We sell toys through retailers, and they are asking for a robot pet dog with a screen face, for children of six and up.
It will live on living-room floors and be picked up, twisted and pulled like any other toy.

1. Volume: 30,000 dogs a year.
2. Size and mass: standing, no more than 290 mm long, 190 mm wide and 190 mm high; no more than 700 g.
3. Movement: it walks on hard, level floors at 40 mm/s or more. It can also bow, lie down and give one paw.
4. Rough hands: a child will force the legs round by hand, with the power on or off. The drive must survive this, and the leg must find its place again.
5. Face: simple moving expressions, readable from 2 m in a lit room. No camera.
6. Senses: it notices a hand or a white wall 100 mm ahead indoors. It responds to a touch on the ears, back and tail, and to sound. It plays sounds, and its tail glows.
7. Toy strength: ears, tail and feet take a 70 N pull wherever a child can grip them. Anything pressed on the back, and the battery cover, take a 70 N push.
8. Energy: 0.7 hours of mixed play on one charge, from a rechargeable battery. It charges from an ordinary 5 V USB-C cable.
9. Battery access: only with a screwdriver, and the fastener must not come loose from the cover.

We have our own toolroom, moulding, printing and decorating, ultrasonic welding, and assembly lines. Regular suppliers do circuit boards, die castings, turned parts, wire forms and springs, stampings, foam, textiles, motors, batteries and packaging.

---

**What the floor and the child ask**

Walking is the small load. I plan for 600 g. Two legs may carry the dog at the end of a 25° swing. To the middle of a front paw, 15 mm ahead of its pivot, the lever is then 54 × sin 25° + 15 × cos 25° = 36.4 mm, so a joint needs 2.94 N × 36.4 mm = 0.107 N·m. The child is the large load: 70 N sideways on a rear paw, 59 mm below its pivot, is 4.1 N·m. Drive and support therefore have to be separate.

**Four stiff legs, four motors**

One motor with cranks would walk, but couldn't give a single paw. Knees would lift the feet, but eight servos stalled at 0.7 A each draw 28 W, about 9 A from a small cell, and add 56 g. I choose one servo at each shoulder and hip, and stiff legs that rock the body and slide. This suits hard floors and gives up carpet.

The servo is a bought 14 g type with metal gears: 0.1 N·m steady, 0.3 N·m stalled, 300°/s. The end of a step slightly exceeds the steady figure, but only for a moment. The fastest step of the walk, 50° in 0.25 s, needs 200°/s. The shoulders swing 65° forward, as a front paw would meet the head beyond that, and 55° back; the hips swing 45° forward and 80° back. The front paws sit 15 mm ahead of their pivots, under the heavy head.

**The leg hangs on the torso**

A leg screwed straight to the servo would put the 4.1 N·m into 2.6 mm of spline. Instead, an acetal hub runs in a 17.25 mm bore of the torso wall. Its 20 mm flange lies behind the wall and keeps it in. The leg's sleeve sits on a 14 mm seat, 9.6 mm long. The peak pressure there is 6M/(dL²) × 4/π = 24 MPa, or 29 MPa for a pull at a front paw's toes, 69 mm from the pivot, which acetal and ABS stand for a short pull. Two ribs lead the moment from the sleeve into the leg shell.

The bore in the wall is only 5 mm long. Alone it would see 87 MPa by the same formula for the pull at the toes, about twice what ABS stands. Under a hard sideways pull the thigh has to lean on the torso as well, so its share must be worked out and the bore lengthened to suit; then this path needs a test.

**A clutch for the hand that forces a paw**

A rigid joint would drive the child's force into the gears. So a PA6 ring turns with the leg on two keys, and a spring presses it onto three ramped teeth of the hub. With 29 N on the tips, 29 N × 5.4 mm × tan(35° + 11°) gives 0.16 N·m; friction at keys and spring seat brings it to about 0.21 N·m. That is above the 0.11 N·m of walking and under the servo's 0.3 N·m.

The teeth are unevenly spaced, so the leg seats again at one place only. The keys start at different radii, so the ring goes in one way. The weak point is friction: between 0.15 and 0.3 the slip torque runs from 0.18 to 0.29 N·m, and the upper end leaves almost no margin. A weaker spring, with 25 N on the tips, would make that 0.16 to 0.25 N·m; it isn't in the model yet.

**A torso split along the spine**

At 30,000 a year, the housings are injection-moulded ABS, mostly 1.6 mm thick, with 0.6° of draft and thread-forming screws. An upper and a lower torso half would need slides for the leg dishes and hub bores. Left and right halves let both leave the mould directly. A separate chest cover closes the front. An inner chassis carries servos, cell, speaker and three of the five boards, so most leads can be plugged in before the shells go on.

The legs are also split into inner and outer halves, joined by a lip, dowels and a hook, and tied below by the paw's two screws. All four corners share hub, clutch, paw and sole. The soles are TPU.

**Face and forward senses**

A colour display would put a sheet of glass behind the face of a toy that gets dropped. Expressions need only coarse shapes, so I use 24 × 16 blue dots at 2.5 mm pitch, 60 × 40 mm in all. An eye is 20 mm wide. A tinted PC window, 2.4 mm thick, covers them.

Two infrared pairs look through the ends of the window. Dark tubes shield them, and a baffle between emitter and receiver blocks the window's own glare. The microphone sits at the back of the head, away from the speaker in the belly.

**Ears, neck and tail under a pull**

Each ear is two welded skins over a copper touch foil, on a hollow stalk of 10 × 14 mm. A rib deep in the head engages the stalk, so that shell and rib share the moment. A pull at mid ear gives 70 N × 28 mm = 1.96 N·m, about 10 MPa in the stalk before notch effects. At the tip it is 5.1 N·m, and I expect the socket to dent. The need is missed there. Before the moulds for ears and head are released, the stalk's section, the rib beside it and the walls that tie this rib to the shell have to be worked out for that moment. The rib can't simply go deeper, as the wells of the head's upper screws lie about 3 mm behind it. The model doesn't have this strengthening yet.

A forward pull at mid ear puts about 5.3 N·m on the neck's foot. Its screws stand 28 mm apart front to back, which leaves about 95 N a side, with the pull's twist on top; the strength of their bosses has yet to be worked out. The neck is hollow and carries the head's leads.

The tail is a translucent TPU ring lit from both ends, with a touch wire inside. Its stem is held at the rump and again at a bulkhead about 8 mm further in. One screw across the rump keeps the shells shut on it.

**Power and leads**

Four stalled servos and the lights take 3.2 A at 5 V. That is about 5.3 A from a nearly empty cell, so I specify a 1.2 Ah pouch cell rated for 6 A. Walking takes 4 × 0.25 A × 5 V = 5 W, and about 6.4 W with lights, logic and converter losses: 4.44 Wh / 6.4 W = 0.69 h without a pause.

No lead enters a leg. The four servos share one kind of plug, so their leads must be told apart by place; every other lead to the main board has a kind of its own. USB-C socket and power switch face down through the belly.

**Assembly and service**

The chassis takes chest cover, speaker, boards, servos and hubs first. The head is built on its face, then screwed to the chassis by its neck. The left shell goes on, the tail is laid in and plugged from the open side, and the right shell closes. Legs follow from outside, each held by one M2 screw into the servo shaft. The cell goes in last, under a door with two tabs and a waisted screw that is meant to stay captive.

**Against the brief**

- Size: met, about 257 × 171 × 172 mm standing.
- Mass: to be tested. The budget is 520 g; my sum of the pieces is nearer 600 g, still under 700 g.
- Walking speed: to be tested. A stroke of 2 × 61 × sin 25° = 52 mm each second allows about 50 mm/s without slip.
- Bow, lie down, give a paw: the joint ranges allow all three; balance on three feet is to be tested. Within these ranges front and rear paws stay clear of each other: they reach at most 43.5 mm back and 64 mm forward of their pivots, together 107.5 mm of the 109 mm between these.
- Forced legs: to be tested, because of the clutch's friction range. A slipped leg also stays off its teeth until something turns it back; the controller needs a routine for that.
- Face at 2 m: to be tested behind the tint. No camera: met.
- Hand or wall at 100 mm: to be tested. The echo is small, and strong daylight will blind the receivers, even indoors, so they need pulsed light and a filter.
- Touch, sound and glow: provided for; sensitivity to be tested.
- 70 N on the ears: missed at the tip; to be tested at the middle.
- 70 N on the tail: to be tested; I estimate that the spine's seam springs by about 1 mm. The shells grip the stem only 0.9 mm deep, so they need a second tie there before release.
- 70 N on the feet: not shown, as the wall bearing alone is too weak; to be tested once that is mended.
- 70 N on the back button: to be tested. It stops on its guide after 0.8 mm, and ledges in the shells take more.
- 70 N on the battery door: to be tested near its ends, where less of the plate helps. At mid length, across a 35 mm span with 40 mm of its 2.4 mm plate working, it sees about 16 MPa.
- Run time of 0.7 h: to be tested. Continuous walking just misses it; pauses in play should recover it.
- USB-C charging: not complete in the model. The port board still needs a 5.1 kΩ resistor from each CC pin to ground, as a C-to-C cable gives no power without them.
- Battery access: only with a screwdriver, met. That the loosened screw stays in the door is to be tested, as its thread could wind back out through the hole; a retaining washer on its neck, with a recess for it in the chassis' boss, would stop that.
- 30,000 a year: moulded housings and bought drives suit it, but press hours, line time and the supply of 120,000 keyed servos remain to be planned.

design.py (build123d, millimetres) builds the pieces and their assembly, and ends with product, the parts list, where each made piece names the folder of its shop programs. Its other words: bodies: what moves as one, the first standing still; joins: how the copies of a body hold; joints: a tree, each at 0 in the pose drawn; holds_by: the pair that keeps a setting, or hand, or load; stops: copies that meet at the end of a range; followers: pushed along until they touch; cables: drawn only; order: each copy with the way it comes from, and how far; show: about six seconds of the product at work; yearly: how many are made in a year; spec: the ratings, loads, sizes and flows of such a product; turn: leaves its place by turning; drives: what moves each axis; balances: it walks, flies, swims or balances. Part 1 of 3:

FILE: design.py
"""A robot pet dog: four servo-driven legs, a dot-matrix face, touch ears, a back button and a lit tail. It looks toward -y; its left is +x."""

import math
from bisect import bisect
from collections import namedtuple
from functools import cache

from build123d import *


# A sculpted body runs along axes[0] from tip to tip, and its halves part across axes[2] at the heights in "parting".
# Rows: place, from and to across, depth below and above the parting, and rake (how much higher the front of the section lies than its back).
# full: how square the two halves are (2 is an ellipse); egg: how much deeper they are at one edge than at the other;
# plain: the share of plain ellipse in them, which gives draft beside the parting.
Form = namedtuple("Form", "axes tips parting rows full egg plain", defaults=[0, 0.15])
FLAT, FADES = ((0, 0), (1, 0)), (0, 1, 1, 1, 3)

# Mouldings and their screws
WALL, THIN_WALL, DRAFT = 1.6, 1.6, 0.6
SLOPE = math.tan(math.radians(DRAFT))
SHUT_DRAFT = 3  # the edges of openings at which cavity and core shut on each other
SHUT_SLOPE = math.tan(math.radians(SHUT_DRAFT))
CORNER_R, FOOT_R = 0.8, 0.5  # inside corners between walls, and the feet of ribs and bosses
LIP_H = 1.2  # torso, head and legs are half shells that meet in a lip, so they show a parting line
SEAM = 0.3  # the gap round a cover
Screw = namedtuple("Screw", "d length pilot clear boss well")
LARGE, SMALL, SERVO_SCREW = Screw(2.6, 8, 2.1, 2.9, 5.4, 5.6), Screw(2.2, 6.5, 1.75, 2.5, 4.8, 4.8), Screw(2, 7, 1.6, 2.2, 4.2, 4.4)
BOARD_T = 1.2

# Torso: its frame lies midway between the pivots, and leans nose down
TORSO_AT, PITCH, WHEELBASE = (0, 2, 61), 7.5, 110
ON_TORSO = Location(TORSO_AT, (PITCH, 0, 0))
TORSO = Form("yzx", (-89, 117), FLAT, ((-74, -18, 25, 36.5, 36.5), (-47, -30, 34, 46, 46), (-2, -34, 36, 47, 47), (48, -34, 34, 49.5, 49.5), (90, -16, 31.5, 39.5, 39.5)), (2.75, 2.75), 0.08)
RUMP_Y = 112  # the flat behind the tail collar
CHEST_Y, CHEST_X, CHEST_FLARE = -54, 33, 0.17  # the chest cover's rear edge, its half width at pivot height, and how that grows upward
NEST_GAP, CHIN_Z, CHIN_R = 1.2, 18, 100  # round the head, where it sinks into the torso; the chest cover's notch under the chin
SCOOP_X, SCOOP_DEPTH, SCOOP_SLOPE = 40.8, 10, 45  # the dishes that the thighs swing in
SHELL_SCREWS = [(y, z) for y in (-46, 64) for z in (-11, 11)]  # behind the thighs
SHELL_SEAT_X, SHELL_FOOT_X = 38.4, 36.8  # where those screws' heads bear, and where the shell bears on the chassis
RUMP_SCREW_AT, RUMP_PILOT_L = (22, 93, 1), 12  # a screw in a well of the right shell holds both shells shut on the tail: where the well meets the left shell's boss

# Leg joints, measured outward from the face that the leg bears on
JOINT_X = 41.5
JOURNAL_D, JOURNAL_L, BEARING_PLAY, END_PLAY, BEARING_WALL = 17, 6, 0.25, 0.3, 2
FLANGE_D, FLANGE_T = 20, 1.6
SEAT_D, SEAT_PLAY, HUB_END, HUB_WALL = 14, 0.2, 9.6, 1.7  # the leg's sleeve runs on this seat, which bears 70 N across the paw at 24 MPa
SEAT_SLOPE = math.tan(math.radians(1))  # the draft of seat and sleeve
PAD_D, PAD_T, SLEEVE_D, SLEEVE_L = 19, 4, 17.6, HUB_END - 0.15
LEG_RIB_Y, LEG_RIB_T, LEG_RIB = 6.5, 1.1, ((22, 5.5), (7, 8.6), (-14, 8.6), (-27, -1))  # two ribs lead the sleeve's moment into the shell: height over the pivot, and depth
SPLINE_D, SPLINE_ROOT, SPLINE_TEETH, SPLINE_L = 4.8, 4.3, 21, 2.6  # the standard 21-tooth micro servo spline; one tooth is left out, as a key
# The clutch ring turns with the leg, on two keys far out; the hub's ramped teeth lift it against the spring, which gives 26 N, and 29 N on their tips.
# With the friction of ramps, keys and spring seat it slips at 0.21 N m (friction 0.2; 0.18 at 0.15, 0.29 at 0.3), under the servo's 0.3.
CLUTCH_D, CLUTCH_T, CLUTCH_EARS, GUIDE_D, CLUTCH_LIFT = 16.4, 2, (26, 6.4), 9.5, 1.3
KEYS, KEY_T, KEY_END = ((1, 9.6), (-1, 10.8)), 1.6, 14.2  # each key's side and inner radius: they differ, so that the ring goes in one way only
TOOTH_H, TOOTH_R, TOOTH_L, TOOTH_TIP, TOOTH_RAMP = 0.8, 5.4, 2.4, 0.8, 35
TEETH_AT = (90, 220, 320)  # uneven, so that the leg seats again at one place only
SPRING_D, SPRING_WIRE, SPRING_COILS, SPRING_FREE, SPRING_FITTED = 12, 1.1, 3.5, 17.5, 9.5
CAP_D, CAP_T, CAP_STEM, CAP_SUNK = 14, 1.6, 7, 0.6
CAP_SEAT = CAP_SUNK + CLUTCH_T + SPRING_FITTED
AXLE_SCREW_D, AXLE_SCREW_L = 2, 20

# Micro servo, from the underside of its ears
SERVO_L, SERVO_W, SERVO_UP, SERVO_DOWN, SERVO_AXIS = 22.8, 12.2, 6.8, 15.9, 6.1
SERVO_EARS, SERVO_EAR_T, SERVO_HOLES = 32.3, 2.5, (-19.2, 8.6)
SERVO_COLLAR_D, SERVO_COLLAR_H, SERVO_SHAFT_H = 11.6, 4, 3
SERVO_TOP = SERVO_UP + SERVO_COLLAR_H + SERVO_SHAFT_H
SERVO_X = JOINT_X - JOURNAL_L - FLANGE_T + SPLINE_L - SERVO_TOP

# Legs: y from the pivot, z from the floor
ANKLE_Z, ANKLE_L, ANKLE_W, ANKLE_RAKE = 21, 23, 17.3, 20  # the seam on the paw: mean height, half length, half width, fall to the heel
Leg = namedtuple("Leg", "end radius paw swing scoop proud cuff form")  # the scoop's floor lies within radius of its corners; proud: thigh and shin, where they meet at the cuff


def ankle_row(y):
    return (ANKLE_Z, y - ANKLE_L, y + ANKLE_L, ANKLE_W, ANKLE_W, ANKLE_RAKE)


FRONT_PAW, REAR_PAW = (53, -15), (64, 7)
# A front paw would meet the head beyond its swing.
FRONT = Leg(-1, 14.5, FRONT_PAW, (-55, 65), ((0, 0), (-36, 1), (22, -30)), (0, 0.4), ((-45, 39), (-27, 40), (-18, 41), (-11, 42), (-3, 39.5), (5, 35), (15, 32), (35, 30)),
            Form("zyx", (-20, 75), ((ANKLE_Z, FRONT_PAW[0]), (54, 52)), (ankle_row(FRONT_PAW[1]), (33, -28, 13, 11.7, 17.5, 14), (44, -24.5, 18.5, 10, 18.5, 6), (54, -21, 21, 9.5, 19, 0), (69, -15, 15, 7, 13.5, 0)), (2.35, 2.35)))
REAR = Leg(1, 17.5, REAR_PAW, (-80, 45), ((0, 0), (-3, -1), (-11, -34), (34, -10)), (0.4, 0), ((-40, 33), (-17, 37.5), (-10, 42), (-4, 47), (4, 51), (15, 52), (30, 50), (50, 48)),
           Form("zyx", (-20, 90), ((ANKLE_Z, REAR_PAW[0]), (68, 54)), (ankle_row(REAR_PAW[1]), (37, -16, 34.5, 16, 18, 12), (52, -24.5, 26, 13.5, 19, 4), (68, -22, 22, 11, 19, 0), (83.5, -15.5, 15.5, 7, 13.5, 0)), (2.35, 2.35)))
LEG_PEGS, LEG_PEG_D = ((-13.5, 31), (8.5, 23)), 2.5  # dowels between the halves: y from the paw's middle, and z
HOOK_X, HOOK_UP, HOOK_W, HOOK_T = 57, 12, 6, 2  # a snap hook above the pivot keeps the halves shut at the top
BARB_H, BARB_L, BARB_RAMP, CATCH_BAR = 0.8, 3, 0.45, 2.4  # its ramp lets go once the paw is unscrewed and the shell is prised
ANKLE_SCREW_X, ANKLE_SEAT, ANKLE_LUG, ANKLE_GAP = 11, 18.5, (4.4, 8), 0.2  # a screw goes up through the paw into a lug of each half

# Paw, about the middle of the ankle
PAW_LEDGE, PAW_WALL, PAW_BELT = 1, 1.6, 9
PAW = Form("zyx", (-1.5, 50), FLAT, ((3, -31, 18, 17, 17, 0), (9.5, -38.5, 22.3, 20.5, 20.5, 5), (15.5, -35, 23.4, 20, 20, 13),
                                     (ANKLE_Z, -ANKLE_L - PAW_LEDGE, ANKLE_L + PAW_LEDGE, ANKLE_W + PAW_LEDGE, ANKLE_W + PAW_LEDGE, ANKLE_RAKE), (32, -8, 22, 13, 13, 18)), (2.35, 2.35))
TOES_AT, TOE_R, TOE_DEPTH = (-27, 0, 27), 1.3, 0.8  # degrees round the front
SOLE_H, SOLE_T, SOLE_SCREW_Y, SOLE_SEAT = 6, 2, -12, 4
MOUTH_Y, MOUTH_W, MOUTH_L = -7.5, 17.5, 26  # the paw's opening for the sole, half sizes

# Head, about the middle of its parting
HEAD_AT = (0, -73, 121.5)
ON_HEAD = Location(HEAD_AT)
HEAD_ROWS = ((0, -50, 50, 45.8, 47), (20, -48.3, 47.7, 45.2, 45), (36, -43.7, 41.6, 43, 40), (47, -37.4, 33.8, 39.2, 33.5), (56, -28, 23, 32, 24))
HEAD = Form("xzy", (-63.5, 63.5), FLAT, (*((-x, *row) for x, *row in HEAD_ROWS[:0:-1]), *HEAD_ROWS), (4, 2), -0.19, 0.27)
HEAD_SCREWS, HEAD_JOINT_Y = [(s * x, z) for x, z in ((18, 38), (40, -29)) for s in (1, -1)], -15
MIC_Z, MIC_SEAT_Y, MIC_D, MIC_H, MIC_PORT = 8, 41.8, 6, 5, 3
WINDOW_Z, WINDOW_W, WINDOW_H, WINDOW_FULL = -3.5, 44.5, 25.7, 2.85  # its middle and half sizes
WINDOW_ROUND = 1  # the face rolls in toward the window
WINDOW_SUNK, WINDOW_BACK, WINDOW_LAP = 0.5, 2.9, 2.2  # depths under the head's skin, and the flange's width
FACE_Y, MASK_Y, MASK_T = 30, 35.2, 1.4  # ahead of the parting: the face board's front, the mask's front
GATE_NOTCH = 6  # in the mask's rim
FACE_SCREWS = [(x, z) for x in (-14, 14) for z in (-31, 31)]  # from the window's middle
FACE_OUTLINE = ((12, -40), (19, -35), (32, -22), (42, -11), (42, 11), (32, 22), (19, 35))  # half of the board, whose chin carries the display's driver
INFRARED, INFRARED_D = [(x, z) for x in (-36, 36) for z in (-4.2, 4.2)], 5  # each tube clears a PLCC-2 body, 4.5 across its corners
BAFFLE_L, BAFFLE_T = 9, 1  # a wall between each emitter and its receiver, up to the window
DOT_PITCH, DOT, BLOCK, BLOCKS, BLOCK_H = 2.5, 2.1, 20, (3, 2), 6.6
PIN_ROWS, PIN_D, PIN_L, PIN_HOLE = 15, 0.5, 2.6, 0.8  # each block has two rows of eight pins, at the dots' pitch
EYE = ("..####..", ".##..##.", ".##..##.", "##....##", "##....##", "##....##")
MUZZLE = ("..####..", "..####..", "...##...", "#..##..#", ".##..##.")
EYE_ROW, MUZZLE_ROW = 4, 10

# Ear: x down its length, z away from the head
EAR_AT, EAR_LEAN = (36.5, 0, 48.8), 60
EAR = Form("xyz", (0, 86.5), ((5, 3.5), (22, 11.3), (43, 14.2), (65, 10), (81, 3.2)), ((5, -16, 6, 5.3, 5.5), (22, -25.5, 12, 6.3, 7), (43, -34, 15, 6.6, 7), (65, -41.5, 16.5, 6.6, 7), (81, -36.5, 6.5, 5.3, 6)), (3, 2.75))
EAR_WALL = 1.3  # an ear is two skins that are welded round its rim
ROOT_X, ROOT_Y, ROOT_L, ROOT_W, ROOT_WALL = 14, -4, 10, 14, 2.2  # the stalk under the ear
ROOT_RIB_Z, ROOT_RIB_T, ROOT_GROOVE, ROOT_END = -13.5, 1.4, 1.1, -16.5  # the head's rib in the root's groove, far under the shell, against a pull on the ear
ROOT_RIB_L, CHEEK_X, CHEEK_H, CHEEK_T = 34, 7.2, 18, 1.2  # a cheek on each side of the stalk ties that rib to the shell
ROOT_LEAD_IN = 0.45  # at both mouths of each groove
EAR_WEB_T, EAR_WEB_END, EAR_WEB_NOTCH = (1.5, 1), 26, (2.4, 7)  # the stalk's walls run on through the ear as welded webs, in the inner and the outer skin; the lead's notch
FOIL_AT, FOIL_L, FOIL_W, FOIL_T, FOIL_R = (42, -9, 13.5), 30, 26, 0.2, 3
FOIL_PEGS, PEG_D, FOIL_HOLE = (-9, 9), 2.5, 2.7

# Neck, about the middle of its foot
NECK_AT, NECK_W, NECK_L, NECK_H = (0, -60.6, 61), 35.7, 23, 29
NECK_WALL, NECK_FRONT, NECK_BACK = 2.8, 2.8, 3.6  # its side walls, front and back
NECK_TAB_H, NECK_TAB_SCREWS, NECK_ARCH = 47, [(x, z) for z in (23.5, 43) for x in (-12, 12)], (12, 12.5)
NECK_SCREWS, NECK_PAD = ((-4.5, 3.4), (23.5, 6.3)), 1  # far apart, against a pull on an ear; their heads bear on pads of the chassis
ARM_T, ARM_H, ARM_LIFT = 4.2, 19.5, 1.6  # two arms reach back over the servos to the rear screws

# Chassis, in the torso's frame
TRAY_X, FLOOR_Z, TRAY_TOP, NOSE_TOP = 19.4, -31.5, 15.5, 8.5
NOSE_Y, NOSE_Z, TRAY_FRONT, STEP_Z, TRAY_BACK = -72, -9, -47, -22, 68
CHEST_SCREWS, FLANK_RIB, BACK_NOTCH_W, BACK_NOTCH_Z = (-4, 4), (7, 1.2), 16, 7
DRIVER_WAY = 7  # a slot in the back wall, through which a straight driver reaches the chest screws
BAY_Y, BAY_L, DOOR_T, DOOR_SCREW_Y, DOOR_SEAT = -13, 62, 2.4, 45, 2.2  # the door lies on the edges of both side walls, which take a push on it
DOOR_SCREW, DOOR_NECK, DOOR_HOLE = LARGE._replace(length=10), (1.8, 2.6), 2.1  # captive: its thread is driven through the door's small hole, and its neck then turns free in it
DOOR_TABS, TAB_W, TAB_T, DOOR_SWING = (-11, 11), 6, 1.2, 35
CELL_L, CELL_W, CELL_T, CELL_Y = 51.5, 34, 6, 14  # pouch cell 603450
FOAM, FOAM_AT, FOAM_R, FOAM_SQUEEZE = (44, 19, 3), (7, 11), 3, 1  # the door presses the cell into the pad by a third
ROOF_Z = FLOOR_Z + DOOR_T + CELL_T + FOAM[2] - FOAM_SQUEEZE
CELL_STOP = (4, 1.2)  # a rib behind the cell keeps it from the door's screw: where it starts, and its thickness
WELL_X, WELL_Y, WELL, WELL_WALL = -11, 26.5, (13, 45, 9.5), 1.3  # a well in the bay's roof takes the cell's plug, which is drawn out by its leads' slack
PLUG, PLUG_LATCH, PLUG_Y = (11, 25, 6), (4, 12, 2.5), 25  # a mated Micro-Fit 3.0 pair, 3 poles in a row
PLUG_Z = ROOF_Z + WELL[2] - PLUG[2] / 2
LEAD_HOLE = (10.3, 8.2)  # the lead's board end passes it, its larger bay end doesn't
SPEAKER_Y, SPEAKER_D, SPEAKER_OPEN, SPEAKER_H, SPEAKER_RIM = -30.3, 28, 24, 5, 1.1
SPEAKER_Z, RETAINER_Z, RETAINER_SCREWS = FLOOR_Z + WALL + 1, -24, ((13.5, 11), (-13.5, -11))
PORT_Y, PORT_Z, PORT_BOARD, PORT_SCREWS = 58.4, -25, (34.4, 14), (-14.2, 14.2)
USB_X, USB_W, USB_T, USB_H = -5.5, 8.94, 3.26, 6.5  # USB-C receptacle shell
SWITCH_X, SWITCH, LEVER, SWITCH_TRAVEL = 6, (8.5, 3.7, 3.5), (2, 1.5, 4), 2
MAIN_Y, MAIN_Z, MAIN_BOARD, MAIN_SCREWS = 8, 17.5, (54, 76), [(x, y) for x in (-22.5, 22.5) for y in (-28, 28)]
LUG_H, SOCKET_H = 8, 4.5

# Back button and its board, in the torso's frame
BUTTON_Y, BUTTON_D, BUTTON_TOP = 76, 33, 36.5
BUTTON_FOOT, BUTTON_FLANGE_D, BUTTON_FLANGE_T, BUTTON_STEM = 23.1, 38, 1.4, 5
BUTTON_TRAVEL, TACT_TRAVEL = 0.8, 1.2  # the switch makes at 0.5, and its rubber plunger gives to 1.2; the button lands on its guide in between
BUTTON_RIBS, BUTTON_SLOT = (-10, 10), (1.1, 0.3)  # room under and over the flange: the shells take a heavy hand, and keep the button in
GUIDE_BRIDGE, GUIDE_SLEEVE, GUIDE_PLAY, GUIDE_WEB = (3.9, 2, 9), 8.4, 0.2, 1.4  # the guide's bridge over the switch (height, thickness, width) and its sleeve, 11 long
TACT_W, TACT_BODY, TACT_H = 6, 3.5, 5
KEY_BOARD, KEY_SCREWS, KEY_Z = (32, 15), (-11.5, 11.5), BUTTON_FOOT - TACT_H - BOARD_T

# Tail, about the middle of its loop
TAIL_AT, TAIL_R, TAIL_ROD = (0, 130, 37), 27, 10
COLLAR_D, COLLAR_ARC = 13.2, 30
TAIL_GAP, GROOVE_AT, GROOVE_R, GROOVE_DEPTH = 7.5, 23, 1.5, 1.3  # where the loop's ends and their grooves lie, in degrees from the bottom
STEM, STEM_GROOVE, STEM_BORE = (11.3, 5.8), 0.9, (8.3, 3.2)  # half sizes
BULKHEAD_Y, BULKHEAD_T = 103.5, 1.3  # a wall in each torso shell holds the stem a second time, against a pull on the tail
STEM_PLAY = (0.15, 0.02)  # the shells close snugly on the stem above and below, so that the tail doesn't wobble
STEM_END = BULKHEAD_Y - 2.5 - TAIL_AT[1]
TAIL_BOARD, TAIL_LAMP_X, TAIL_SOCKET = (28, 14), 4.7, (-9.5, 0)
LAMP_D, LAMP_H, LAMP_PITCH, LAMP_LEG, LAMP_HOLE = 3, 5.3, 2.54, 0.5, 0.9  # 3 mm LEDs stand on their legs in the stem, with their tips at the rod
WIRE_D, WIRE_END, WIRE_RUN, WIRE_BEND = 1.1, 21, 1, 1.65  # the touch wire: its hoop ends so many degrees from the bottom, under the cap
WIRE_SLIT, WIRE_WAY = 1, 2.6  # it is pressed to the floor of a slit in the loop's back, which also halves the wall; the hole for its leg
WIRE_LEG, WIRE_HOLE = 29.5, 1.4  # the leg is soldered into the board

# Where the leads plug in, on each board
MAIN_SOCKETS = {"front left": (14, -33), "front right": (-14, -33), "head": (0, -33), "speaker": (-12, -24), "microphone": (13, -26.5), "cell": (0, 27.5),
                "rear left": (14, 33), "rear right": (-14, 33), "port": (13, 25), "button": (-15, 24.2), "tail": (-21, 10)}
CELL_ENTRY, TAIL_ENTRY = (0, 9, 2.2), (-7, 0, 1.9)  # these two lie flat: from the pins to the socket's mouth
FACE_SOCKETS = {"main": (0, 28), "left ear": (33, 11), "right ear": (-33, 11)}

WHITE, PURPLE, BLUE, YELLOW = "#eeeae6 plastic", "#b49ae0 plastic", "#2468e0 plastic", "#ffc61e plastic"

UP = (Align.CENTER, Align.CENTER, Align.MIN)
DOWN = (Align.CENTER, Align.CENTER, Align.MAX)


# Sculpted bodies


@cache
def fair(points):
    """The fair curve (a natural cubic spline) through points, as a function; it runs on straight beyond them."""
    xs, ys = zip(*points)
    steps, bends = [b - a for a, b in zip(xs, xs[1:])], [0.0] * len(xs)
    slopes = [(b - a) / h for a, b, h in zip(ys, ys[1:], steps)]
    for i in [*range(1, len(steps))] * 30:
        bends[i] = (6 * (slopes[i] - slopes[i - 1]) - steps[i - 1] * bends[i - 1] - steps[i] * bends[i + 1]) / (2 * (steps[i - 1] + steps[i]))

    def at(x):
        i = min(max(bisect(xs, x) - 1, 0), len(steps) - 1)
        h, d = steps[i], min(max(x - xs[i], 0), steps[i])
        first, third = slopes[i] - h * (2 * bends[i] + bends[i + 1]) / 6, (bends[i + 1] - bends[i]) / h
        return ys[i] + first * d + bends[i] * d**2 / 2 + third * d**3 / 6 + (first + bends[i] * d + third * d**2 / 2) * (x - xs[i] - d)

    return at


@cache
def rails(form):
    """Middle, half width, depths and rake along a body, before they fade toward its tips."""
    middle, half = sum(form.tips) / 2, (form.tips[1] - form.tips[0]) / 2
    rows = [(s, (low + high) / 2, (high - low) / 2, below, above, sum(rake)) for s, low, high, below, above, *rake in form.rows]
    return [fair(tuple((s, sizes[k] / (1 - ((s - middle) / half) ** 2) ** (fade / 2)) for s, *sizes in rows)) for k, fade in enumerate(FADES)]


def point(form, *sizes):
    """The point that lies so far along, across and deep in a body."""
    return Vector(*(sizes[form.axes.index(axis)] for axis in "xyz"))


def squared(angle, full, plain=0.15):
    """The point at an angle on an oval of half sizes 1."""
    c, s = math.cos(angle), math.sin(angle)
    reach = plain + (1 - plain) * (abs(c) ** full + abs(s) ** full) ** (-1 / full)
    return c * reach, s * reach


def spot(form, t, u, inset=0):
    """The point of a skin at t (0 to pi, from tip to tip) and u (round the section, from the parting), or inset under it."""
    if inset:
        d = 0.0005
        outward = (spot(form, t, u + d) - spot(form, t, u - d)).cross(spot(form, t + d, u) - spot(form, t - d, u)).normalized()
        return spot(form, t, u) - outward * (inset if form.axes in "xyzxy" else -inset)
    s = sum(form.tips) / 2 - (form.tips[1] - form.tips[0]) / 2 * math.cos(t)
    middle, half, below, above, rake = (rail(s) * math.sin(t) ** fade for rail, fade in zip(rails(form), FADES))
    c, d = squared(u, form.full[math.sin(u) > 0], form.plain)
    along, parting = s + rake * ((1 - c) ** 2 / 4 - 0.5), fair(form.parting)
    return point(form, along, middle + half * c, parting(along) * (1 - abs(d)) + parting(s) * abs(d) + (above if d > 0 else below) * (1 + form.egg * c) * d)


@cache
def skin(form, inset=0, start=-90, sections=28, points=36):
    """The body, lofted through its sections, or the room that lies inset under its skin; each section starts and ends at the angle start."""
    turns, along = [math.radians(start + 360 * k / points) for k in range(points)], point(form, 1, 0, 0)
    rings = [[spot(form, math.pi * (i + 0.5) / sections, u, inset) for u in turns] for i in range(sections)]
    for end in (0, -1):  # a small flat closes each tip
        level = sum(p.dot(along) for p in rings[end]) / points
        rings[end] = [p + along * (level - p.dot(along)) for p in rings[end]]
    return Solid.make_loft([Wire([Edge.make_spline(ring, periodic=True, parameters=list(range(points + 1)))]) for ring in rings])


def past(line, away, across):
    """All that lies on one side of a curve: its sheet is drawn out by across both ways, and swept by away."""
    curve = Edge.make_spline([p - across for p in line]) if len(line) > 2 else Edge.make_line(*(p - across for p in line))
    corners = [curve @ 1, curve @ 1 + away, curve @ 0 + away, curve @ 0]
    return Solid.extrude(Face(Wire([curve, *(Edge.make_line(a, b) for a, b in zip(corners, corners[1:]))])), across * 2)


def beyond(form, side, shift=0):
    """All that lies on one side (1 or -1) of a body's parting, and further than shift from it."""
    first, last, count = form.tips[0] - 40, form.tips[1] + 40, 40 * (len(form.parting) > 2) + 1
    places = [first + (last - first) * k / count for k in range(count + 1)]
    return past([point(form, s, 0, fair(form.parting)(s) + side * shift) for s in places], point(form, 0, 0, side * 150), point(form, 0, 150, 0))


def rim(form, inset, height=0):
    """The line that runs round a body's parting, inset under its skin and so high above it."""
    spots = [dict(zip("xyz", spot(form, abs(math.pi * (k + 0.5) / 40), math.pi * (k < 0), inset))) for k in range(-40, 40)]
    places = [(p[form.axes[0]], p[form.axes[1]]) for p in spots]
    return Wire([Edge.make_spline([point(form, s, a, fair(form.parting)(s) + height) for s, a in places], periodic=True)])


def outer_edges(solid):
    """The edges at which a solid's faces meet in an outside corner."""
    sides = {}
    for face in solid.faces():
        for edge in face.edges():
            sides.setdefault(edge, []).append(face)
    return [edge for edge, faces in sides.items() if len(faces) == 2
            and (step := faces[0].normal_at(edge @ 0.5) - faces[1].normal_at(edge @ 0.5)).length > 0.1 and not solid.is_inside(edge @ 0.5 + step * 0.05)]


def round_feet(room, *features, where=lambda edge: True):
    """What ribs and bosses leave of a room, rounded where they meet its wall and each other."""
    rest = room - features
    feet = new_edges(room, *features, combined=rest).filter_by(where)
    return Part([cell.fillet(FOOT_R, own) if (own := [edge for edge in cell.edges() if edge in feet]) else cell for cell in rest.solids()])


def half_shell(body, room, inside, form, side, short=LIP_H / 2):
    """The hollow half of a body on one side of its parting, with the bosses and ribs that stand inside it; it ends short of the parting, for its lip."""
    with BuildPart() as void:
        add(room)
        add(beyond(form, -side, -short))
        if inside:
            add(inside, mode=Mode.SUBTRACT)
    with BuildPart() as shell:
        add(body)
        add(void.part, mode=Mode.SUBTRACT)
    return shell.part


def lipped(shell, form, wall, side, outer, short=0.1):
    """A half shell with its lip: the outer or the inner half of its wall runs on, and laps the other shell's; an inner lip ends short of its rebate's floor."""
    middle = Face(rim(form, wall / 2 + (-0.05 if outer else 0.05), side * LIP_H / 2))
    edge = max((face for face in shell.faces().filter_by(GeomType.PLANE) if face.is_coplanar(Plane(middle)) or face.is_coplanar(-Plane(middle))), key=lambda face: face.area)
    lips = edge.cut(middle) if outer else edge.intersect(middle)
    return shell.fuse(*(Solid.extrude(face, point(form, 0, 0, -side * (LIP_H - short * (not outer)))) for face in lips.faces()), glue=True)


# Features that many mouldings share; each stands on the active locations


def boss(d, length, mode=Mode.ADD, slope=SLOPE):
    """A round boss or well, d across at its tip, that grows by the draft."""
    Cone(d / 2, d / 2 + length * slope, length, align=UP, mode=mode)


def rib(width, height, length, mode=Mode.ADD, slope=SLOPE, flank=None):
    """A rib or pocket, width by height at its tip, that grows by the draft; its flanks may have a slope of their own."""
    grow, spread = length * slope, length * (flank or slope)
    Wedge(width, length, height, -spread, -grow, width + spread, height + grow, rotation=(90, 0, 0), align=(Align.CENTER, Align.MIN, Align.CENTER), mode=mode)


def bore(d, depth, lead_in=0, mode=Mode.SUBTRACT):
    """A plain hole that runs along +z, with a chamfer at its mouth."""
    Cylinder(d / 2, depth, align=UP, mode=mode)
    if lead_in:
        Cone(d / 2 + lead_in, d / 2, lead_in, align=UP, mode=mode)


def pilot(d, depth, lead_in=0.3, slope=SLOPE):
    """A hole for a screw or peg, d across at its chamfered mouth, that narrows along +z by the draft."""
    Cone(d / 2, d / 2 - depth * slope, depth, align=UP, mode=Mode.SUBTRACT)
    Cone(d / 2 + lead_in, d / 2 - lead_in, 2 * lead_in, align=UP, mode=Mode.SUBTRACT)


def facing(way, *places):
    """Locations at those places, with z along way."""
    return [Plane(place, z_dir=way).location for place in places]


def oval(plane, half_w, half_h, full, length, flare=0):
    """A prism on a full oval, that grows by flare over its length."""
    turns = [squared(math.pi * k / 24, full) for k in range(48)]
    ends = [Wire([Edge.make_spline([plane.from_local_coords(((half_w + grow) * c, (half_h + grow) * s, z)) for c, s in turns], periodic=True, parameters=list(range(49)))]) for z, grow in ((0, 0), (length, flare))]
    return Solid.make_loft(ends, ruled=True)


def mirrored(piece):
    with BuildPart() as other:
        add(piece)
        mirror(about=Plane.YZ, mode=Mode.REPLACE)
    return other.part


# Torso


def pivot(leg):
    return (ON_TORSO * Pos(0, leg.end * WHEELBASE / 2, 0)).position


def scoops(grow=0):
    """The dishes in the left flank that the thighs swing in."""
    slope = math.radians(SCOOP_SLOPE)
    with BuildPart() as dishes:
        for leg in (FRONT, REAR):
            with BuildSketch(Plane.YZ.offset(SCOOP_X + SCOOP_DEPTH)):
                Polygon(*((leg.end * WHEELBASE / 2 + y, z) for y, z in leg.scoop), align=None)
                offset(amount=leg.radius + SCOOP_DEPTH * math.tan(slope) + grow / math.cos(slope))
            extrude(amount=-SCOOP_DEPTH - grow, taper=SCOOP_SLOPE)
        if grow:
            fillet(dishes.edges().group_by(Axis.X)[0], grow)
    return dishes.part


def chest_field(grow=0):
    """What the chest cover takes of the torso: its edges have draft both for the cover and for the shells."""
    ends = []
    for x in (0, 1):
        corners = [(x * (CHEST_X + grow + CHEST_FLARE * z - (y - CHEST_Y) * 2 * SLOPE), y, z) for y, z in ((CHEST_Y, -50), (CHEST_Y, 50), (-130, 50), (-130, -50))]
        ends.append(Wire.make_polygon([(a, y + grow - a * SHUT_SLOPE, z) for a, y, z in corners]))
    with BuildPart() as field:
        add(Solid.make_loft(ends, ruled=True))
        mirror(about=Plane.YZ)
    return field.part


def nest(grow=0):
    """The head, where it sinks into the torso."""
    return ON_TORSO.inverse() * ON_HEAD * skin(HEAD, -NEST_GAP - grow, 0)


def torso_openings():
    """In the left shell: for the chest cover, the belly plate, the button and the tail collar."""
    with BuildPart() as openings:
        add(chest_field())
        with BuildSketch(Plane.YZ.offset(-LIP_H)):
            with Locations(((TRAY_FRONT + TRAY_BACK) / 2, FLOOR_Z - 15)):
                Rectangle(TRAY_BACK - TRAY_FRONT + 2.4, 54)
        extrude(amount=LIP_H + TRAY_X + 0.2, taper=SHUT_DRAFT)
        with Locations((0, BUTTON_Y, BUTTON_FOOT)):
            Cylinder(BUTTON_D / 2 + SEAM, 50, align=UP)
        with BuildSketch(Plane.XZ.offset(WALL + 1 - RUMP_Y)):
            with Locations((0, TAIL_AT[2] - TAIL_R)):
                Ellipse(*(size - STEM_GROOVE + play for size, play in zip(STEM, STEM_PLAY)))
        extrude(amount=-40)
        with BuildSketch(Plane.XZ.offset(-BULKHEAD_Y)):
            with Locations((0, TAIL_AT[2] - TAIL_R)):
                Ellipse(*(size + 0.06 + play for size, play in zip(STEM, STEM_PLAY)))
        extrude(amount=BULKHEAD_T, both=True)
    return openings.part


def torso_body(inset=0):
    """The torso with its left scoops and the flat on its rump."""
    with BuildPart() as body:
        add(skin(TORSO, inset))
        split(bisect_by=Plane((0, RUMP_Y - inset, 0), z_dir=(-SLOPE, -1, 0)))
        add(scoops(inset), mode=Mode.SUBTRACT)
        if inset:
            fillet(body.edges(Select.NEW), CORNER_R)
    return body.part


@cache
def torso_blank(outer):
    """The left half of the torso, before its openings are cut: with the outer lip and the rump screw's well, or the inner lip and that screw's boss."""
    bearings = facing((1, 0, 0), *((JOINT_X - JOURNAL_L + END_PLAY, leg.end * WHEELBASE / 2, 0) for leg in (FRONT, REAR)))
    with BuildPart() as bosses:
        with Locations(*bearings):
            boss(JOURNAL_D + BEARING_PLAY + 2 * BEARING_WALL, 8)
        with Locations(*facing((1, 0, 0), *((SHELL_FOOT_X, y, z) for y, z in SHELL_SCREWS))):
            boss(LARGE.well + 2.8, 6)
    with BuildPart() as ribs:
        with Locations(Plane.YZ.offset(BUTTON_D / 2 - 4.5)):  # the button's flange lies in the slots of two ribs, which keep it down and stop it
            with Locations(*((BUTTON_Y + y, BUTTON_FOOT + 4.5) for y in BUTTON_RIBS)):
                rib(1.1, 20, 33)
        with Locations((0, BUTTON_Y, BUTTON_FOOT - BUTTON_SLOT[0])):
            bore(BUTTON_FLANGE_D + 2 * SEAM, BUTTON_FLANGE_T + sum(BUTTON_SLOT))
    stem = Plane.YZ.offset(-LIP_H).location * Pos(BULKHEAD_Y, TAIL_AT[2] - TAIL_R)
    with BuildPart() as bulkhead:
        with Locations(stem):
            rib(BULKHEAD_T, 50, 37)
    with BuildPart() as shelves:  # they tie the bulkhead to the rump, above and below the tail's stem
        with Locations(*(stem * Pos(5, s * (STEM[1] + 1.3)) for s in (1, -1))):
            rib(10, BULKHEAD_T, 37)
    rump = Plane.YZ.offset(RUMP_SCREW_AT[0] * (-1 if outer else 1)).location * Pos(RUMP_SCREW_AT[1:])
    with BuildPart() as post:
        with Locations(rump):
            boss(LARGE.well + 2.4 if outer else LARGE.boss, 70)
    room = torso_body(WALL).solid().split(Plane.YZ)
    for features in ((bulkhead.part, shelves.part), (ribs.part,), (bosses.part,)):
        room = round_feet(room, *features, where=lambda edge: edge.center().X > 1)
    with BuildPart() as holes:
        with Locations(*bearings):
            bore(JOURNAL_D + BEARING_PLAY, 10, 0.4, Mode.ADD)
        with Locations(*facing((1, 0, 0), *((SHELL_SEAT_X, y, z) for y, z in SHELL_SCREWS))):
            Cylinder(LARGE.clear / 2, 6)
            boss(LARGE.well, 6)
    with BuildPart() as half:
        add(half_shell(torso_body(), room, post.part, TORSO, 1))
        fillet(half.faces().filter_by(GeomType.CONE).sort_by_distance(rump.position)[0].edges().filter_by(GeomType.BSPLINE), FOOT_R)  # the post's foot
        add(holes.part, mode=Mode.SUBTRACT)
        with Locations(rump):
            if outer:
                bore(LARGE.clear, 3)
                with Locations((0, 0, THIN_WALL)):
                    boss(LARGE.well, 70, Mode.SUBTRACT)
            else:
                pilot(LARGE.pilot, RUMP_PILOT_L)
    return lipped(half.part, TORSO, WALL, 1, outer)


def torso_shell(outer):
    with BuildPart() as shell:
        add(torso_blank(outer))
        add(torso_openings(), mode=Mode.SUBTRACT)
        add(nest(), mode=Mode.SUBTRACT)
    return shell.part


def make_torso_shell_left():
    return torso_shell(outer=False)


def make_torso_shell_right():
    return mirrored(torso_shell(outer=True))


def chin_notch():
    with BuildPart() as notch:
        with Locations(*facing((0, -1, 0), (0, CHEST_Y + 10, CHIN_Z + CHIN_R))):
            boss(2 * CHIN_R - 0.6, 70)
    return notch.part


@cache
def chest_blank():
    """The hollow front of the torso, with the chest cover's bosses."""
    with BuildPart() as bosses:
        with Locations(*facing((0, -1, 0), *((0, NOSE_Y, z) for z in CHEST_SCREWS))):
            boss(LARGE.boss, 20)
            pilot(LARGE.pilot, 14)
    with BuildPart() as room:
        add(skin(TORSO, WALL, 0))
        add(bosses.part, mode=Mode.SUBTRACT)
    with BuildPart() as blank:
        add(skin(TORSO, 0, 0))
        add(room.part, mode=Mode.SUBTRACT)
        split(bisect_by=Plane.XZ.offset(-CHEST_Y - WALL))
    return blank.part


def make_chest_cover():
    with BuildPart() as cover:
        add(chest_blank())
        add(chest_field(-SEAM), mode=Mode.INTERSECT)
        add(chin_notch(), mode=Mode.SUBTRACT)
    return cover.part


def tray(inset=0):
    """The chassis' box, or the room inside it; it narrows downward by the draft."""
    lean = (TRAY_TOP - FLOOR_Z) * SLOPE
    side = [(NOSE_Y + inset, TRAY_TOP + inset), (NOSE_Y + inset + 0.3 * bool(inset), NOSE_Z + inset * 0.6), (TRAY_FRONT + inset - 0.1, STEP_Z + inset * 0.6), (TRAY_FRONT + inset + 0.1, FLOOR_Z + inset),
            (TRAY_BACK - inset - lean / 2, FLOOR_Z + inset), (TRAY_BACK - inset + lean / 2, TRAY_TOP + inset)]
    with BuildPart() as box:
        with BuildSketch(Plane.YZ):
            Polygon(*side, align=None)
        extrude(amount=TRAY_X, both=True, taper=DRAFT * (not inset))
        if inset:
            with Locations((0, 0, FLOOR_Z)):
                rib(2 * (TRAY_X - inset - 0.1), 200, 60, Mode.INTERSECT)
    return box.part


def bay(grow=0):
    """The cell's bay, open downward."""
    with BuildPart() as pocket:
        with Locations(Plane((0, BAY_Y + BAY_L / 2, ROOF_Z + grow), x_dir=(1, 0, 0), z_dir=(0, 0, -1))):
            rib(CELL_W + 1 + 2 * grow, BAY_L + 2 * grow, 14)
    return pocket.part


def plug_well(grow=0):
    """The well for the cell's plug, open into the bay."""
    with BuildPart() as well:
        with Locations(Plane((WELL_X + 0.1, WELL_Y - 0.1, ROOF_Z + WELL[2] + grow), x_dir=(1, 0, 0), z_dir=(0, 0, -1))):
            rib(WELL[0] - 0.2 + 2 * grow, WELL[1] - 0.2 + 2 * grow, WELL[2] + 1)
    return well.part


def rounded_top(pocket, radius=CORNER_R):
    """A pocket that is open downward, with all its other corners rounded."""
    return pocket.fillet(radius, pocket.edges() - pocket.faces().sort_by(Axis.Z)[0].edges())


def back_slots():
    """The ways through the back wall: for the leads of the button and the tail, and below it for the driver."""
    with BuildPart() as slots:
        with Locations((0, TRAY_BACK - 1, BACK_NOTCH_Z)):
            rib(BACK_NOTCH_W, 5, 12, slope=SHUT_SLOPE)
        with Locations((0, TRAY_BACK - 1, CHEST_SCREWS[0] - DRIVER_WAY / 2)):
            rib(DRIVER_WAY, 3, 20, slope=SHUT_SLOPE)
    return slots.part


def door_seat():
    """What the door takes of the belly and of both side walls."""
    with BuildPart() as seat:
        with Locations((0, BAY_Y + BAY_L / 2, FLOOR_Z + DOOR_T)):
            Box(2 * TRAY_X + 2, BAY_L + 0.3, 5, align=DOWN)
    return seat.part


def neck_screws():
    """Where the neck's screws pass the chassis' walls, as y and z."""
    return [tuple((ON_TORSO.inverse() * Pos(NECK_AT) * Pos(0, y, z)).position)[1:] for y, z in NECK_SCREWS]


def tray_room():
    """The room in the chassis, above the cell's bay and the plug's well; the door's tabs lie in the one corner that isn't rounded."""
    floor, roof, top = FLOOR_Z + WALL, ROOF_Z + THIN_WALL, ROOF_Z + WELL[2] + WELL_WALL
    side, front = WELL_X + WELL[0] / 2 + WELL_WALL + 0.1, WELL_Y - WELL[1] / 2 - WELL_WALL - 0.1
    with BuildPart() as housing:
        with Locations(Plane((0, BAY_Y + BAY_L / 2, top), x_dir=(1, 0, 0), z_dir=(0, 0, -1))):
            rib(2 * TRAY_X + 4, BAY_L + 2 * THIN_WALL - 0.2, top - FLOOR_Z)
        with Locations((side + BAY_L, 0, roof), (0, front - BAY_L, roof)):
            rib(2 * BAY_L, 2 * BAY_L, WELL[2] + 1, Mode.SUBTRACT)
        fillet([edge for edge in outer_edges(housing.solid()) if edge.center().Z > floor and abs(edge.center().X) < TRAY_X], CORNER_R + WELL_WALL)
    with BuildPart() as room:
        add(tray(WALL))
        add(housing.part, mode=Mode.SUBTRACT)
        tabs = room.edges().sort_by_distance((0, BAY_Y - THIN_WALL, floor))[0]
        fillet([edge for edge in outer_edges(room.solid()) if edge != tabs and edge.center().Z < TRAY_TOP], CORNER_R)
    return room.part


def make_chassis():
    floor = FLOOR_Z + WALL
    ears = [(leg.end * (WHEELBASE / 2 + hole), 0) for leg in (FRONT, REAR) for hole in SERVO_HOLES]
    with BuildPart() as chassis:
        add(tray())
        for side in (1, -1):
            inward = (-side, 0, 0)
            with Locations(*facing(inward, *((side * SERVO_X, y, z) for y, z in ears))):  # each servo's ears bear on two bosses
                boss(SERVO_SCREW.boss, SERVO_X - TRAY_X + 0.5)
            with Locations(*facing(inward, *((side * SHELL_FOOT_X, y, z) for y, z in SHELL_SCREWS))):  # posts for the torso shells
                boss(LARGE.boss, SHELL_FOOT_X - TRAY_X + 0.5)
                pilot(LARGE.pilot, SHELL_FOOT_X - TRAY_X - 0.2)
            (front, low), (back, high) = SHELL_SCREWS[0], SHELL_SCREWS[-1]
            for start, z in ((front + LARGE.boss / 2, low), (MAIN_Y + MAIN_SCREWS[0][1], high)):  # ribs along the flank; the upper one leaves the neck's screws free
                end = back - LARGE.boss / 2
                with Locations(Plane((side * (TRAY_X + FLANK_RIB[0]), (start + end) / 2, z), x_dir=(0, 1, 0), z_dir=inward)):
                    rib(end - start + 1, FLANK_RIB[1], FLANK_RIB[0] + 0.5)
        fillet([edge for flank in chassis.faces().filter_by(Plane.YZ).sort_by(SortBy.AREA)[-2:] for foot in flank.inner_wires() for edge in foot.edges()], FOOT_R)
        add(tray_room(), mode=Mode.SUBTRACT)
        with Locations((0, NOSE_Y, NOSE_TOP)):  # the neck stands over the front wall
            rib(2 * (TRAY_X - WALL - 0.1 + (NOSE_TOP - FLOOR_Z) * SLOPE), 8, 10, Mode.SUBTRACT)
        add([back_slots(), rounded_top(bay()), rounded_top(plug_well()), door_seat()], mode=Mode.SUBTRACT)
        with Locations(((CELL_STOP[0] + CELL_W / 2 + 1) / 2, CELL_Y + CELL_L / 2 + 0.45 + CELL_STOP[1] / 2, FLOOR_Z + DOOR_T + 0.5)):
            rib(CELL_W / 2 + 1 - CELL_STOP[0], CELL_STOP[1], ROOF_Z - FLOOR_Z - DOOR_T)
        with Locations(*((x, BAY_Y - THIN_WALL / 2, FLOOR_Z) for x in DOOR_TABS)):  # notches for the door's tabs
            Box(TAB_W + 0.6, THIN_WALL + 0.6, WALL + TAB_T + 0.2, align=UP, mode=Mode.SUBTRACT)
        with Locations(*facing((0, 0, -1), (0, DOOR_SCREW_Y, ROOF_Z + 3.6))):
            boss(LARGE.boss, 2.5)
        with Locations((0, DOOR_SCREW_Y, FLOOR_Z + DOOR_SEAT + THIN_WALL)):
            boss(LARGE.boss, ROOF_Z - FLOOR_Z - DOOR_SEAT - THIN_WALL + 0.5)
            pilot(LARGE.pilot, DOOR_SCREW.length - THIN_WALL + 0.6)
        with BuildSketch(Plane.XY.offset(ROOF_Z + WELL[2])):  # way for the cell's lead
            with Locations((WELL_X, WELL_Y - WELL[1] / 2 + LEAD_HOLE[1] / 2 + CORNER_R + 0.2)):
                RectangleRounded(*LEAD_HOLE, 0.5)
        extrude(amount=WELL_WALL, mode=Mode.SUBTRACT)
        with Locations((0, SPEAKER_Y, floor)):  # the speaker's seat and grille
            Cylinder(SPEAKER_D / 2 + 1.5, 2.6, align=UP)
            Cylinder(SPEAKER_OPEN / 2, 3, align=UP, mode=Mode.SUBTRACT)
        with Locations(*facing((0, 0, -1), *((x, SPEAKER_Y + y, RETAINER_Z) for x, y in RETAINER_SCREWS), *((x, PORT_Y, PORT_Z) for x in PORT_SCREWS))):
            boss(SMALL.boss, RETAINER_Z - floor + 0.2)
            pilot(SMALL.pilot, 5.9)
        with Locations((0, SPEAKER_Y, SPEAKER_Z)):
            Cylinder(SPEAKER_D / 2 + 0.2, 6, align=UP, mode=Mode.SUBTRACT)
        with BuildSketch(Plane.XY.offset(FLOOR_Z)):
            for x, length in ((0, 22), (3.6, 21), (-3.6, 21), (7.2, 17), (-7.2, 17)):
                with Locations((x, SPEAKER_Y)):
                    SlotOverall(length, 1.8, rotation=90)
            with Locations((USB_X, PORT_Y)):
                SlotOverall(USB_W + 0.6, USB_T + 0.6)
            with Locations((SWITCH_X, PORT_Y)):
                Rectangle(LEVER[0] + SWITCH_TRAVEL + 1, LEVER[1] + 1)
        extrude(amount=WALL, mode=Mode.SUBTRACT)
        for side in (1, -1):
            inward = (-side, 0, 0)
            with Locations(*facing(inward, *((side * SERVO_X, y, z) for y, z in ears))):
                bore(SERVO_SCREW.pilot, 7)
            with Locations(*facing(inward, *((side * (TRAY_X + NECK_PAD), y, z) for y, z in neck_screws()))):
                boss(LARGE.boss + 0.4, NECK_PAD + 0.5)
            with BuildSketch(Plane.YZ.offset(side * TRAY_X)):
                with Locations(*((leg.end * (WHEELBASE / 2 + SERVO_AXIS - SERVO_L / 2), 0) for leg in (FRONT, REAR))):
                    Rectangle(SERVO_L + 0.5, SERVO_W + 0.5)
                with Locations(*neck_screws()):
                    Circle(LARGE.clear / 2)
            extrude(amount=3, both=True, mode=Mode.SUBTRACT)
        for x, y in MAIN_SCREWS:  # lugs for the main board
            with Locations(Plane((x + math.copysign(SMALL.boss / 2, x), MAIN_Y + y, MAIN_Z - LUG_H / 2 - 0.05), x_dir=(0, 1, 0), z_dir=(-x, 0, 0))):
                rib(SMALL.boss - 0.4, LUG_H, abs(x) + SMALL.boss / 2 - TRAY_X + 1.2)
        with Locations(*((x, BUTTON_Y, KEY_Z - LUG_H) for x in KEY_SCREWS)):  # arms for the button board
            boss(SMALL.boss, LUG_H)
            with Locations((0, (TRAY_BACK - BUTTON_Y) / 2 - 1, 0)):
                rib(WALL, BUTTON_Y - TRAY_BACK - 0.4, LUG_H + TRAY_TOP - KEY_Z)
        with Locations(*facing((0, 0, -1), *((x, MAIN_Y + y, MAIN_Z) for x, y in MAIN_SCREWS), *((x, BUTTON_Y, KEY_Z) for x in KEY_SCREWS))):
            pilot(SMALL.pilot, LUG_H + 1)
        with Locations(*facing((0, 1, 0), *((0, NOSE_Y, z) for z in CHEST_SCREWS))):
            bore(LARGE.clear, 3)
    return chassis.part


def make_battery_door():
    with BuildPart() as door:
        with BuildSketch():
            with Locations((0, BAY_Y + BAY_L / 2)):
                RectangleRounded(2 * TRAY_X - 0.3, BAY_L - 0.3, 1)
        extrude(amount=DOOR_T)
        with BuildSketch(Plane.YZ):  # tabs, stepped up over the belly plate
            Polygon((BAY_Y + 0.4, 0), (BAY_Y + 0.4, WALL + TAB_T), (BAY_Y - 3.3, WALL + TAB_T), (BAY_Y - 3.3, WALL + 0.05), (BAY_Y - 0.9, WALL + 0.05), (BAY_Y - 0.4, 0), align=None)
        tab = extrude(amount=TAB_W / 2, both=True, mode=Mode.PRIVATE)
        with Locations(*((x, 0, 0) for x in DOOR_TABS)):
            add(tab)
        with Locations((0, DOOR_SCREW_Y, 0)):
            Cylinder(LARGE.well / 2 + 1, DOOR_SEAT + THIN_WALL, align=UP)
            bore(LARGE.well - 0.2, DOOR_SEAT)
            bore(DOOR_HOLE, 5)
    return door.part


def make_speaker_retainer():
    with BuildPart() as retainer:
        with BuildSketch():
            Circle(SPEAKER_D / 2 - 0.1)
            for x, y in RETAINER_SCREWS:
                SlotCenterPoint((x * 0.8, y * 0.8), (x, y), SMALL.boss + 0.6)
            with Locations(*RETAINER_SCREWS):
                Circle(SMALL.clear / 2, mode=Mode.SUBTRACT)
        extrude(amount=THIN_WALL)
        with Locations((0, 0, SPEAKER_Z + SPEAKER_RIM - RETAINER_Z)):  # the skirt bears on the speaker's rim
            boss(SPEAKER_D - 0.4, RETAINER_Z - SPEAKER_Z - SPEAKER_RIM)
            boss(SPEAKER_OPEN + 0.6, 8, Mode.SUBTRACT)
    return retainer.part


def make_foam_pad():
    with BuildPart() as pad:
        with BuildSketch():
            RectangleRounded(FOAM[1], FOAM[0], FOAM_R)
        extrude(amount=FOAM[2])
    return pad.part

def make_back_button():
    r, high, stem = BUTTON_D / 2, BUTTON_TOP - BUTTON_FOOT, BUTTON_STEM / 2
    ceiling = high - WALL
    with BuildPart() as button:
        with BuildSketch(Plane.XZ) as section:
            with BuildLine():
                Polyline((r - 0.15, high - 0.5), (r, BUTTON_FLANGE_T), (BUTTON_FLANGE_D / 2, BUTTON_FLANGE_T), (BUTTON_FLANGE_D / 2, 0), (r - THIN_WALL, 0),
                         (r - THIN_WALL - 0.15, high - 0.5 - THIN_WALL), (GUIDE_SLEEVE / 2 + 0.5, ceiling), (stem + ceiling * SLOPE, ceiling), (stem, 0.3), (stem - 0.3, 0),
                         (stem - 1.4, 0), (stem - 1.5, ceiling - 2), (0, ceiling - 2), (0, high))
                TangentArc((0, high), (r - 0.15, high - 0.5), tangent=(1, 0))
            make_face()
            fillet(section.vertices().sort_by_distance((r - THIN_WALL, ceiling))[0], CORNER_R)
            fillet(section.vertices().sort_by_distance((r, BUTTON_FLANGE_T))[0], WALL / 4)
        revolve(axis=Axis.Z)
        fillet([edge for edge in button.edges().filter_by(GeomType.CIRCLE) if edge.is_closed and edge.center().Z > high - 1], 1.4)
    return button.part


def make_button_guide():
    """It stands on the button board, under that board's screws; the button's stem slides in its sleeve."""
    (under, thick, width), top = GUIDE_BRIDGE, TACT_H + BUTTON_TOP - BUTTON_FOOT - WALL - BUTTON_TRAVEL
    reach = KEY_SCREWS[1] - SMALL.well / 2 - 0.3
    with BuildPart() as web:
        with Locations(Plane((0, 0, top), x_dir=(1, 0, 0), z_dir=(0, 0, -1))):
            rib(2 * reach, GUIDE_WEB - 0.2, top - under)
        with BuildSketch(Plane.XZ):
            Polygon((-reach, under + thick), (reach, under + thick), (GUIDE_SLEEVE / 2 - 0.5, top - 3), (0.5 - GUIDE_SLEEVE / 2, top - 3), align=None)
        extrude(amount=GUIDE_WEB, both=True, mode=Mode.INTERSECT)
    with BuildPart() as guide:
        with BuildSketch(Plane.XY.offset(under)):
            SlotCenterToCenter(2 * KEY_SCREWS[1], SMALL.boss + 0.4)
            SlotOverall(2 * KEY_SCREWS[1] - 2, width)
        extrude(amount=thick)
        add(web.part)
        with Locations(*facing((0, 0, -1), (0, 0, top))):
            boss(GUIDE_SLEEVE, top - under - thick)
            pilot(BUTTON_STEM + GUIDE_PLAY + 2 * (top - TACT_H) * SLOPE, top)
        with Locations(*((x, 0, 0) for x in KEY_SCREWS)):
            boss(SMALL.boss + 0.2, under)
            boss(SMALL.clear, under + thick, Mode.SUBTRACT)
    return guide.part


# Leg joint


def spline_profile(play=0):
    """The servo's spline. Its missing tooth points along the servo at mid travel, and clocks the hub."""
    corners = [Vector((SPLINE_ROOT if k % 2 else SPLINE_D) / 2 + play, 0).rotate(Axis.Z, 180 * k / SPLINE_TEETH) for k in range(1, 2 * SPLINE_TEETH)]
    return Face(Wire.make_polygon(corners))


def clutch_teeth(play=0):
    """The three ramped teeth, which stand on z = 0."""
    foot = TOOTH_TIP / 2 + (TOOTH_H + 0.2) / math.tan(math.radians(TOOTH_RAMP))
    with BuildPart() as tooth:
        with BuildSketch(Plane.YZ.offset(TOOTH_R)):
            Polygon((-foot, -0.2), (foot, -0.2), (TOOTH_TIP / 2, TOOTH_H), (-TOOTH_TIP / 2, TOOTH_H), align=None)
        extrude(amount=TOOTH_L / 2 + play, both=True)
    return [tooth.part.rotate(Axis.Z, angle) for angle in TEETH_AT]


def make_leg_hub():
    foot, post = -JOURNAL_L - FLANGE_T, SPLINE_D / 2 + 1.2
    with BuildPart() as hub:
        with Locations((0, 0, foot)):
            Cylinder(FLANGE_D / 2, FLANGE_T, align=UP)
        Cylinder(JOURNAL_D / 2, JOURNAL_L, align=DOWN)
        chamfer(hub.edges().group_by(Axis.Z)[-1], 0.3)
        Cone(SEAT_D / 2, SEAT_D / 2 - HUB_END * SEAT_SLOPE, HUB_END, align=UP)
        chamfer(hub.edges().group_by(Axis.Z)[-1], 0.3)
        with Locations((0, 0, HUB_END)):
            add([tooth & Solid.make_cylinder(SEAT_D / 2 - 0.5, TOOTH_H) for tooth in clutch_teeth()])
        with Locations((0, 0, HUB_END - CAP_SUNK)):  # the pilot for the spring's cap
            bore(CAP_STEM + 0.1, CAP_SUNK)
        with BuildSketch(Plane.XZ):  # cored out between the wall and the post that carries the spline
            wide, narrow, top = JOURNAL_D / 2 - HUB_WALL, SEAT_D / 2 - HUB_WALL, HUB_END - CAP_SUNK - HUB_WALL
            Polygon((post, foot), (wide, foot), (wide - 0.1, -2.2), (narrow, -2.2), (narrow - 0.1, top), (post + 0.15, top), align=None)
        revolve(axis=Axis.Z, mode=Mode.SUBTRACT)
        extrude(Pos(0, 0, foot) * spline_profile(0.02), SPLINE_L, dir=(0, 0, 1), mode=Mode.SUBTRACT)
        with Locations((0, 0, foot)):
            bore(SPLINE_ROOT - 0.1, 0.5, 0.5)
        with Locations((0, 0, foot + SPLINE_L)):
            boss(AXLE_SCREW_D + 0.2, HUB_END - foot, Mode.SUBTRACT)
    return hub.part


def make_clutch_ring():
    guide = CLUTCH_T + SPRING_FITTED - CLUTCH_LIFT
    with BuildPart() as ring:
        with BuildSketch():
            Circle(CLUTCH_D / 2)
            RectangleRounded(*CLUTCH_EARS, 1)
            with Locations(*((side * (radius - 0.2 + KEY_END / 2), 0) for side, radius in KEYS)):
                Rectangle(KEY_END, KEY_T + 0.2, mode=Mode.SUBTRACT)
        extrude(amount=CLUTCH_T)
        with Locations(*facing((0, 0, -1), (0, 0, guide))):  # it guides the spring, and meets the cap when the leg is pulled
            boss(GUIDE_D, guide - CLUTCH_T)
        boss(CAP_STEM + 0.25, guide, Mode.SUBTRACT)
        add(clutch_teeth(0.2), mode=Mode.SUBTRACT)
    return ring.part


def make_clutch_spring():
    with BuildPart() as spring:
        Cylinder(SPRING_D / 2, SPRING_FITTED, align=UP)
        bore(SPRING_D - 2 * SPRING_WIRE, SPRING_FITTED)
    return spring.part


def make_spring_cap():
    with BuildPart() as cap:
        with Locations((0, 0, CAP_SEAT)):
            Cylinder(CAP_D / 2, CAP_T, align=UP)
        boss(CAP_STEM, CAP_SEAT)
        chamfer(cap.edges().group_by(Axis.Z)[0], 0.3)
        bore(AXLE_SCREW_D + 0.3, CAP_T)
        with Locations((0, 0, CAP_T)):
            boss(2 * AXLE_SCREW_D + 0.4, CAP_SEAT, Mode.SUBTRACT)
    return cap.part


# Legs and paws


def under_ankle(x=0, y=0, z=0, side=0):
    """All below the seam between leg and paw; on a leg's half it falls toward that side, for draft."""
    line = [Vector(x, y + ANKLE_L * c, z + ANKLE_Z + ANKLE_RAKE * ((1 - c) ** 2 / 4 - 0.5)) for c in (k / 4 for k in range(-12, 13))]
    return past(line, Vector(0, 0, -200), Vector(70, 0, -70 * side * SLOPE))


def leg_pegs(leg, way, shift):
    """The dowels' places, shifted outward from the parting, with z along way."""
    return facing((way, 0, 0), *((fair(leg.form.parting)(z) + shift, leg.paw[1] + y, z) for y, z in LEG_PEGS))


def on_hook(leg, x, z, way):
    """A place so far along the hook and above its back, with z outward (1) or inward (-1)."""
    return Plane((HOOK_X + x, 0, pivot(leg).Z + HOOK_UP + HOOK_T / 2 + z), x_dir=(0, 1, 0), z_dir=(way, 0, 0))


def hook(leg):
    """The inner half's hook, as thick as its barb, with the lead-in."""
    with BuildPart() as part:
        with Locations(on_hook(leg, BARB_L, (BARB_H - HOOK_T) / 2, -1)):
            rib(HOOK_W - 2 * BARB_L * SHUT_SLOPE, HOOK_T + BARB_H, HOOK_X + BARB_L - JOINT_X - 1, flank=SHUT_SLOPE)
        chamfer(part.edges().group_by(Axis.X)[-1].sort_by(Axis.Z)[-1], 1, 1.8, reference=part.faces().sort_by(Axis.X)[-1])
    return part.part


def hook_window(leg):
    """The window in the inner wall, through which the mould forms the hook's back and the barb's ramp."""
    length = HOOK_X - JOINT_X + 3
    with BuildPart() as blade:
        with Locations(on_hook(leg, BARB_RAMP, BARB_H, -1)):
            rib(HOOK_W - 2 * BARB_RAMP * SHUT_SLOPE, 2 * BARB_H, length, slope=SHUT_SLOPE)
        with Locations(on_hook(leg, BARB_RAMP, 2 * BARB_H, -1)):  # the hook's back has the plain draft
            rib(2 * HOOK_W, 4 * BARB_H, length, Mode.INTERSECT)
        chamfer(blade.edges().group_by(Axis.X)[-1].sort_by(Axis.Z)[0], BARB_H + 0.1, BARB_RAMP + 0.1, reference=blade.faces().sort_by(Axis.X)[-1])
    return blade.part


def catch_eye(leg, length=4):
    """The eye that the barb springs into, and so much room below it."""
    with BuildPart() as eye:
        with Locations(on_hook(leg, 0, THIN_WALL + 0.4 - length / 2, 1)):
            Box(HOOK_W + 0.6, length, BARB_L + 0.4, align=UP)
    return eye.part


def ankle_lug(leg, side):
    """The lug for the paw's screw, which stands on the wall of the outer (1) or inner (-1) half."""
    x, y = leg.paw[0] + side * ANKLE_SCREW_X, leg.paw[1]
    with BuildPart() as lug:
        with Locations(Plane((x - side * ANKLE_LUG[0] / 2, y, ANKLE_SEAT + 0.05 + ANKLE_LUG[1] / 2), x_dir=(0, 1, 0), z_dir=(side, 0, 0))):
            rib(ANKLE_LUG[0] - 0.1, ANKLE_LUG[1], 15)
        with Locations((x, y, ANKLE_SEAT - 0.1)):
            pilot(SMALL.pilot, ANKLE_LUG[1] + 1)
    return lug.part


def leg_body(leg, side):
    """A left leg before its ankle is cut, with the step at the cuff, which has draft toward that side."""
    below = past([Vector(leg.paw[0], y, z) for y, z in leg.cuff], Vector(0, 0, -90), Vector(70, 0, math.copysign(70 * SLOPE, leg.proud[0] - leg.proud[1]) * side))
    thigh, shin = (skin(leg.form, -proud, -90 * side) for proud in leg.proud)
    return (thigh - below).fuse((shin & below).solid(), glue=True)


@cache
def outer_blank(leg):
    """The outer half of a left leg, before its ankle is cut."""
    with BuildPart() as inside:
        add(ankle_lug(leg, 1))
        with Locations(*leg_pegs(leg, 1, 1.2)):
            boss(LEG_PEG_D + 2.4, 25)
            pilot(LEG_PEG_D + 0.25, 7.5)
        with Locations(on_hook(leg, -CATCH_BAR, 0.1 + THIN_WALL / 2, 1)):  # the catch for the hook
            rib(HOOK_W + 4, THIN_WALL, 15)
        add(catch_eye(leg), mode=Mode.SUBTRACT)
    shell = half_shell(leg_body(leg, 1), skin(leg.form, WALL), inside.part, leg.form, 1)
    return lipped(shell, leg.form, WALL, 1, outer=True)


def on_joint(leg):
    """The face that a left leg bears on; z runs outward along the pivot, and x along the servo."""
    return Plane((JOINT_X, 0, pivot(leg).Z), x_dir=(0, leg.end, 0), z_dir=(1, 0, 0))
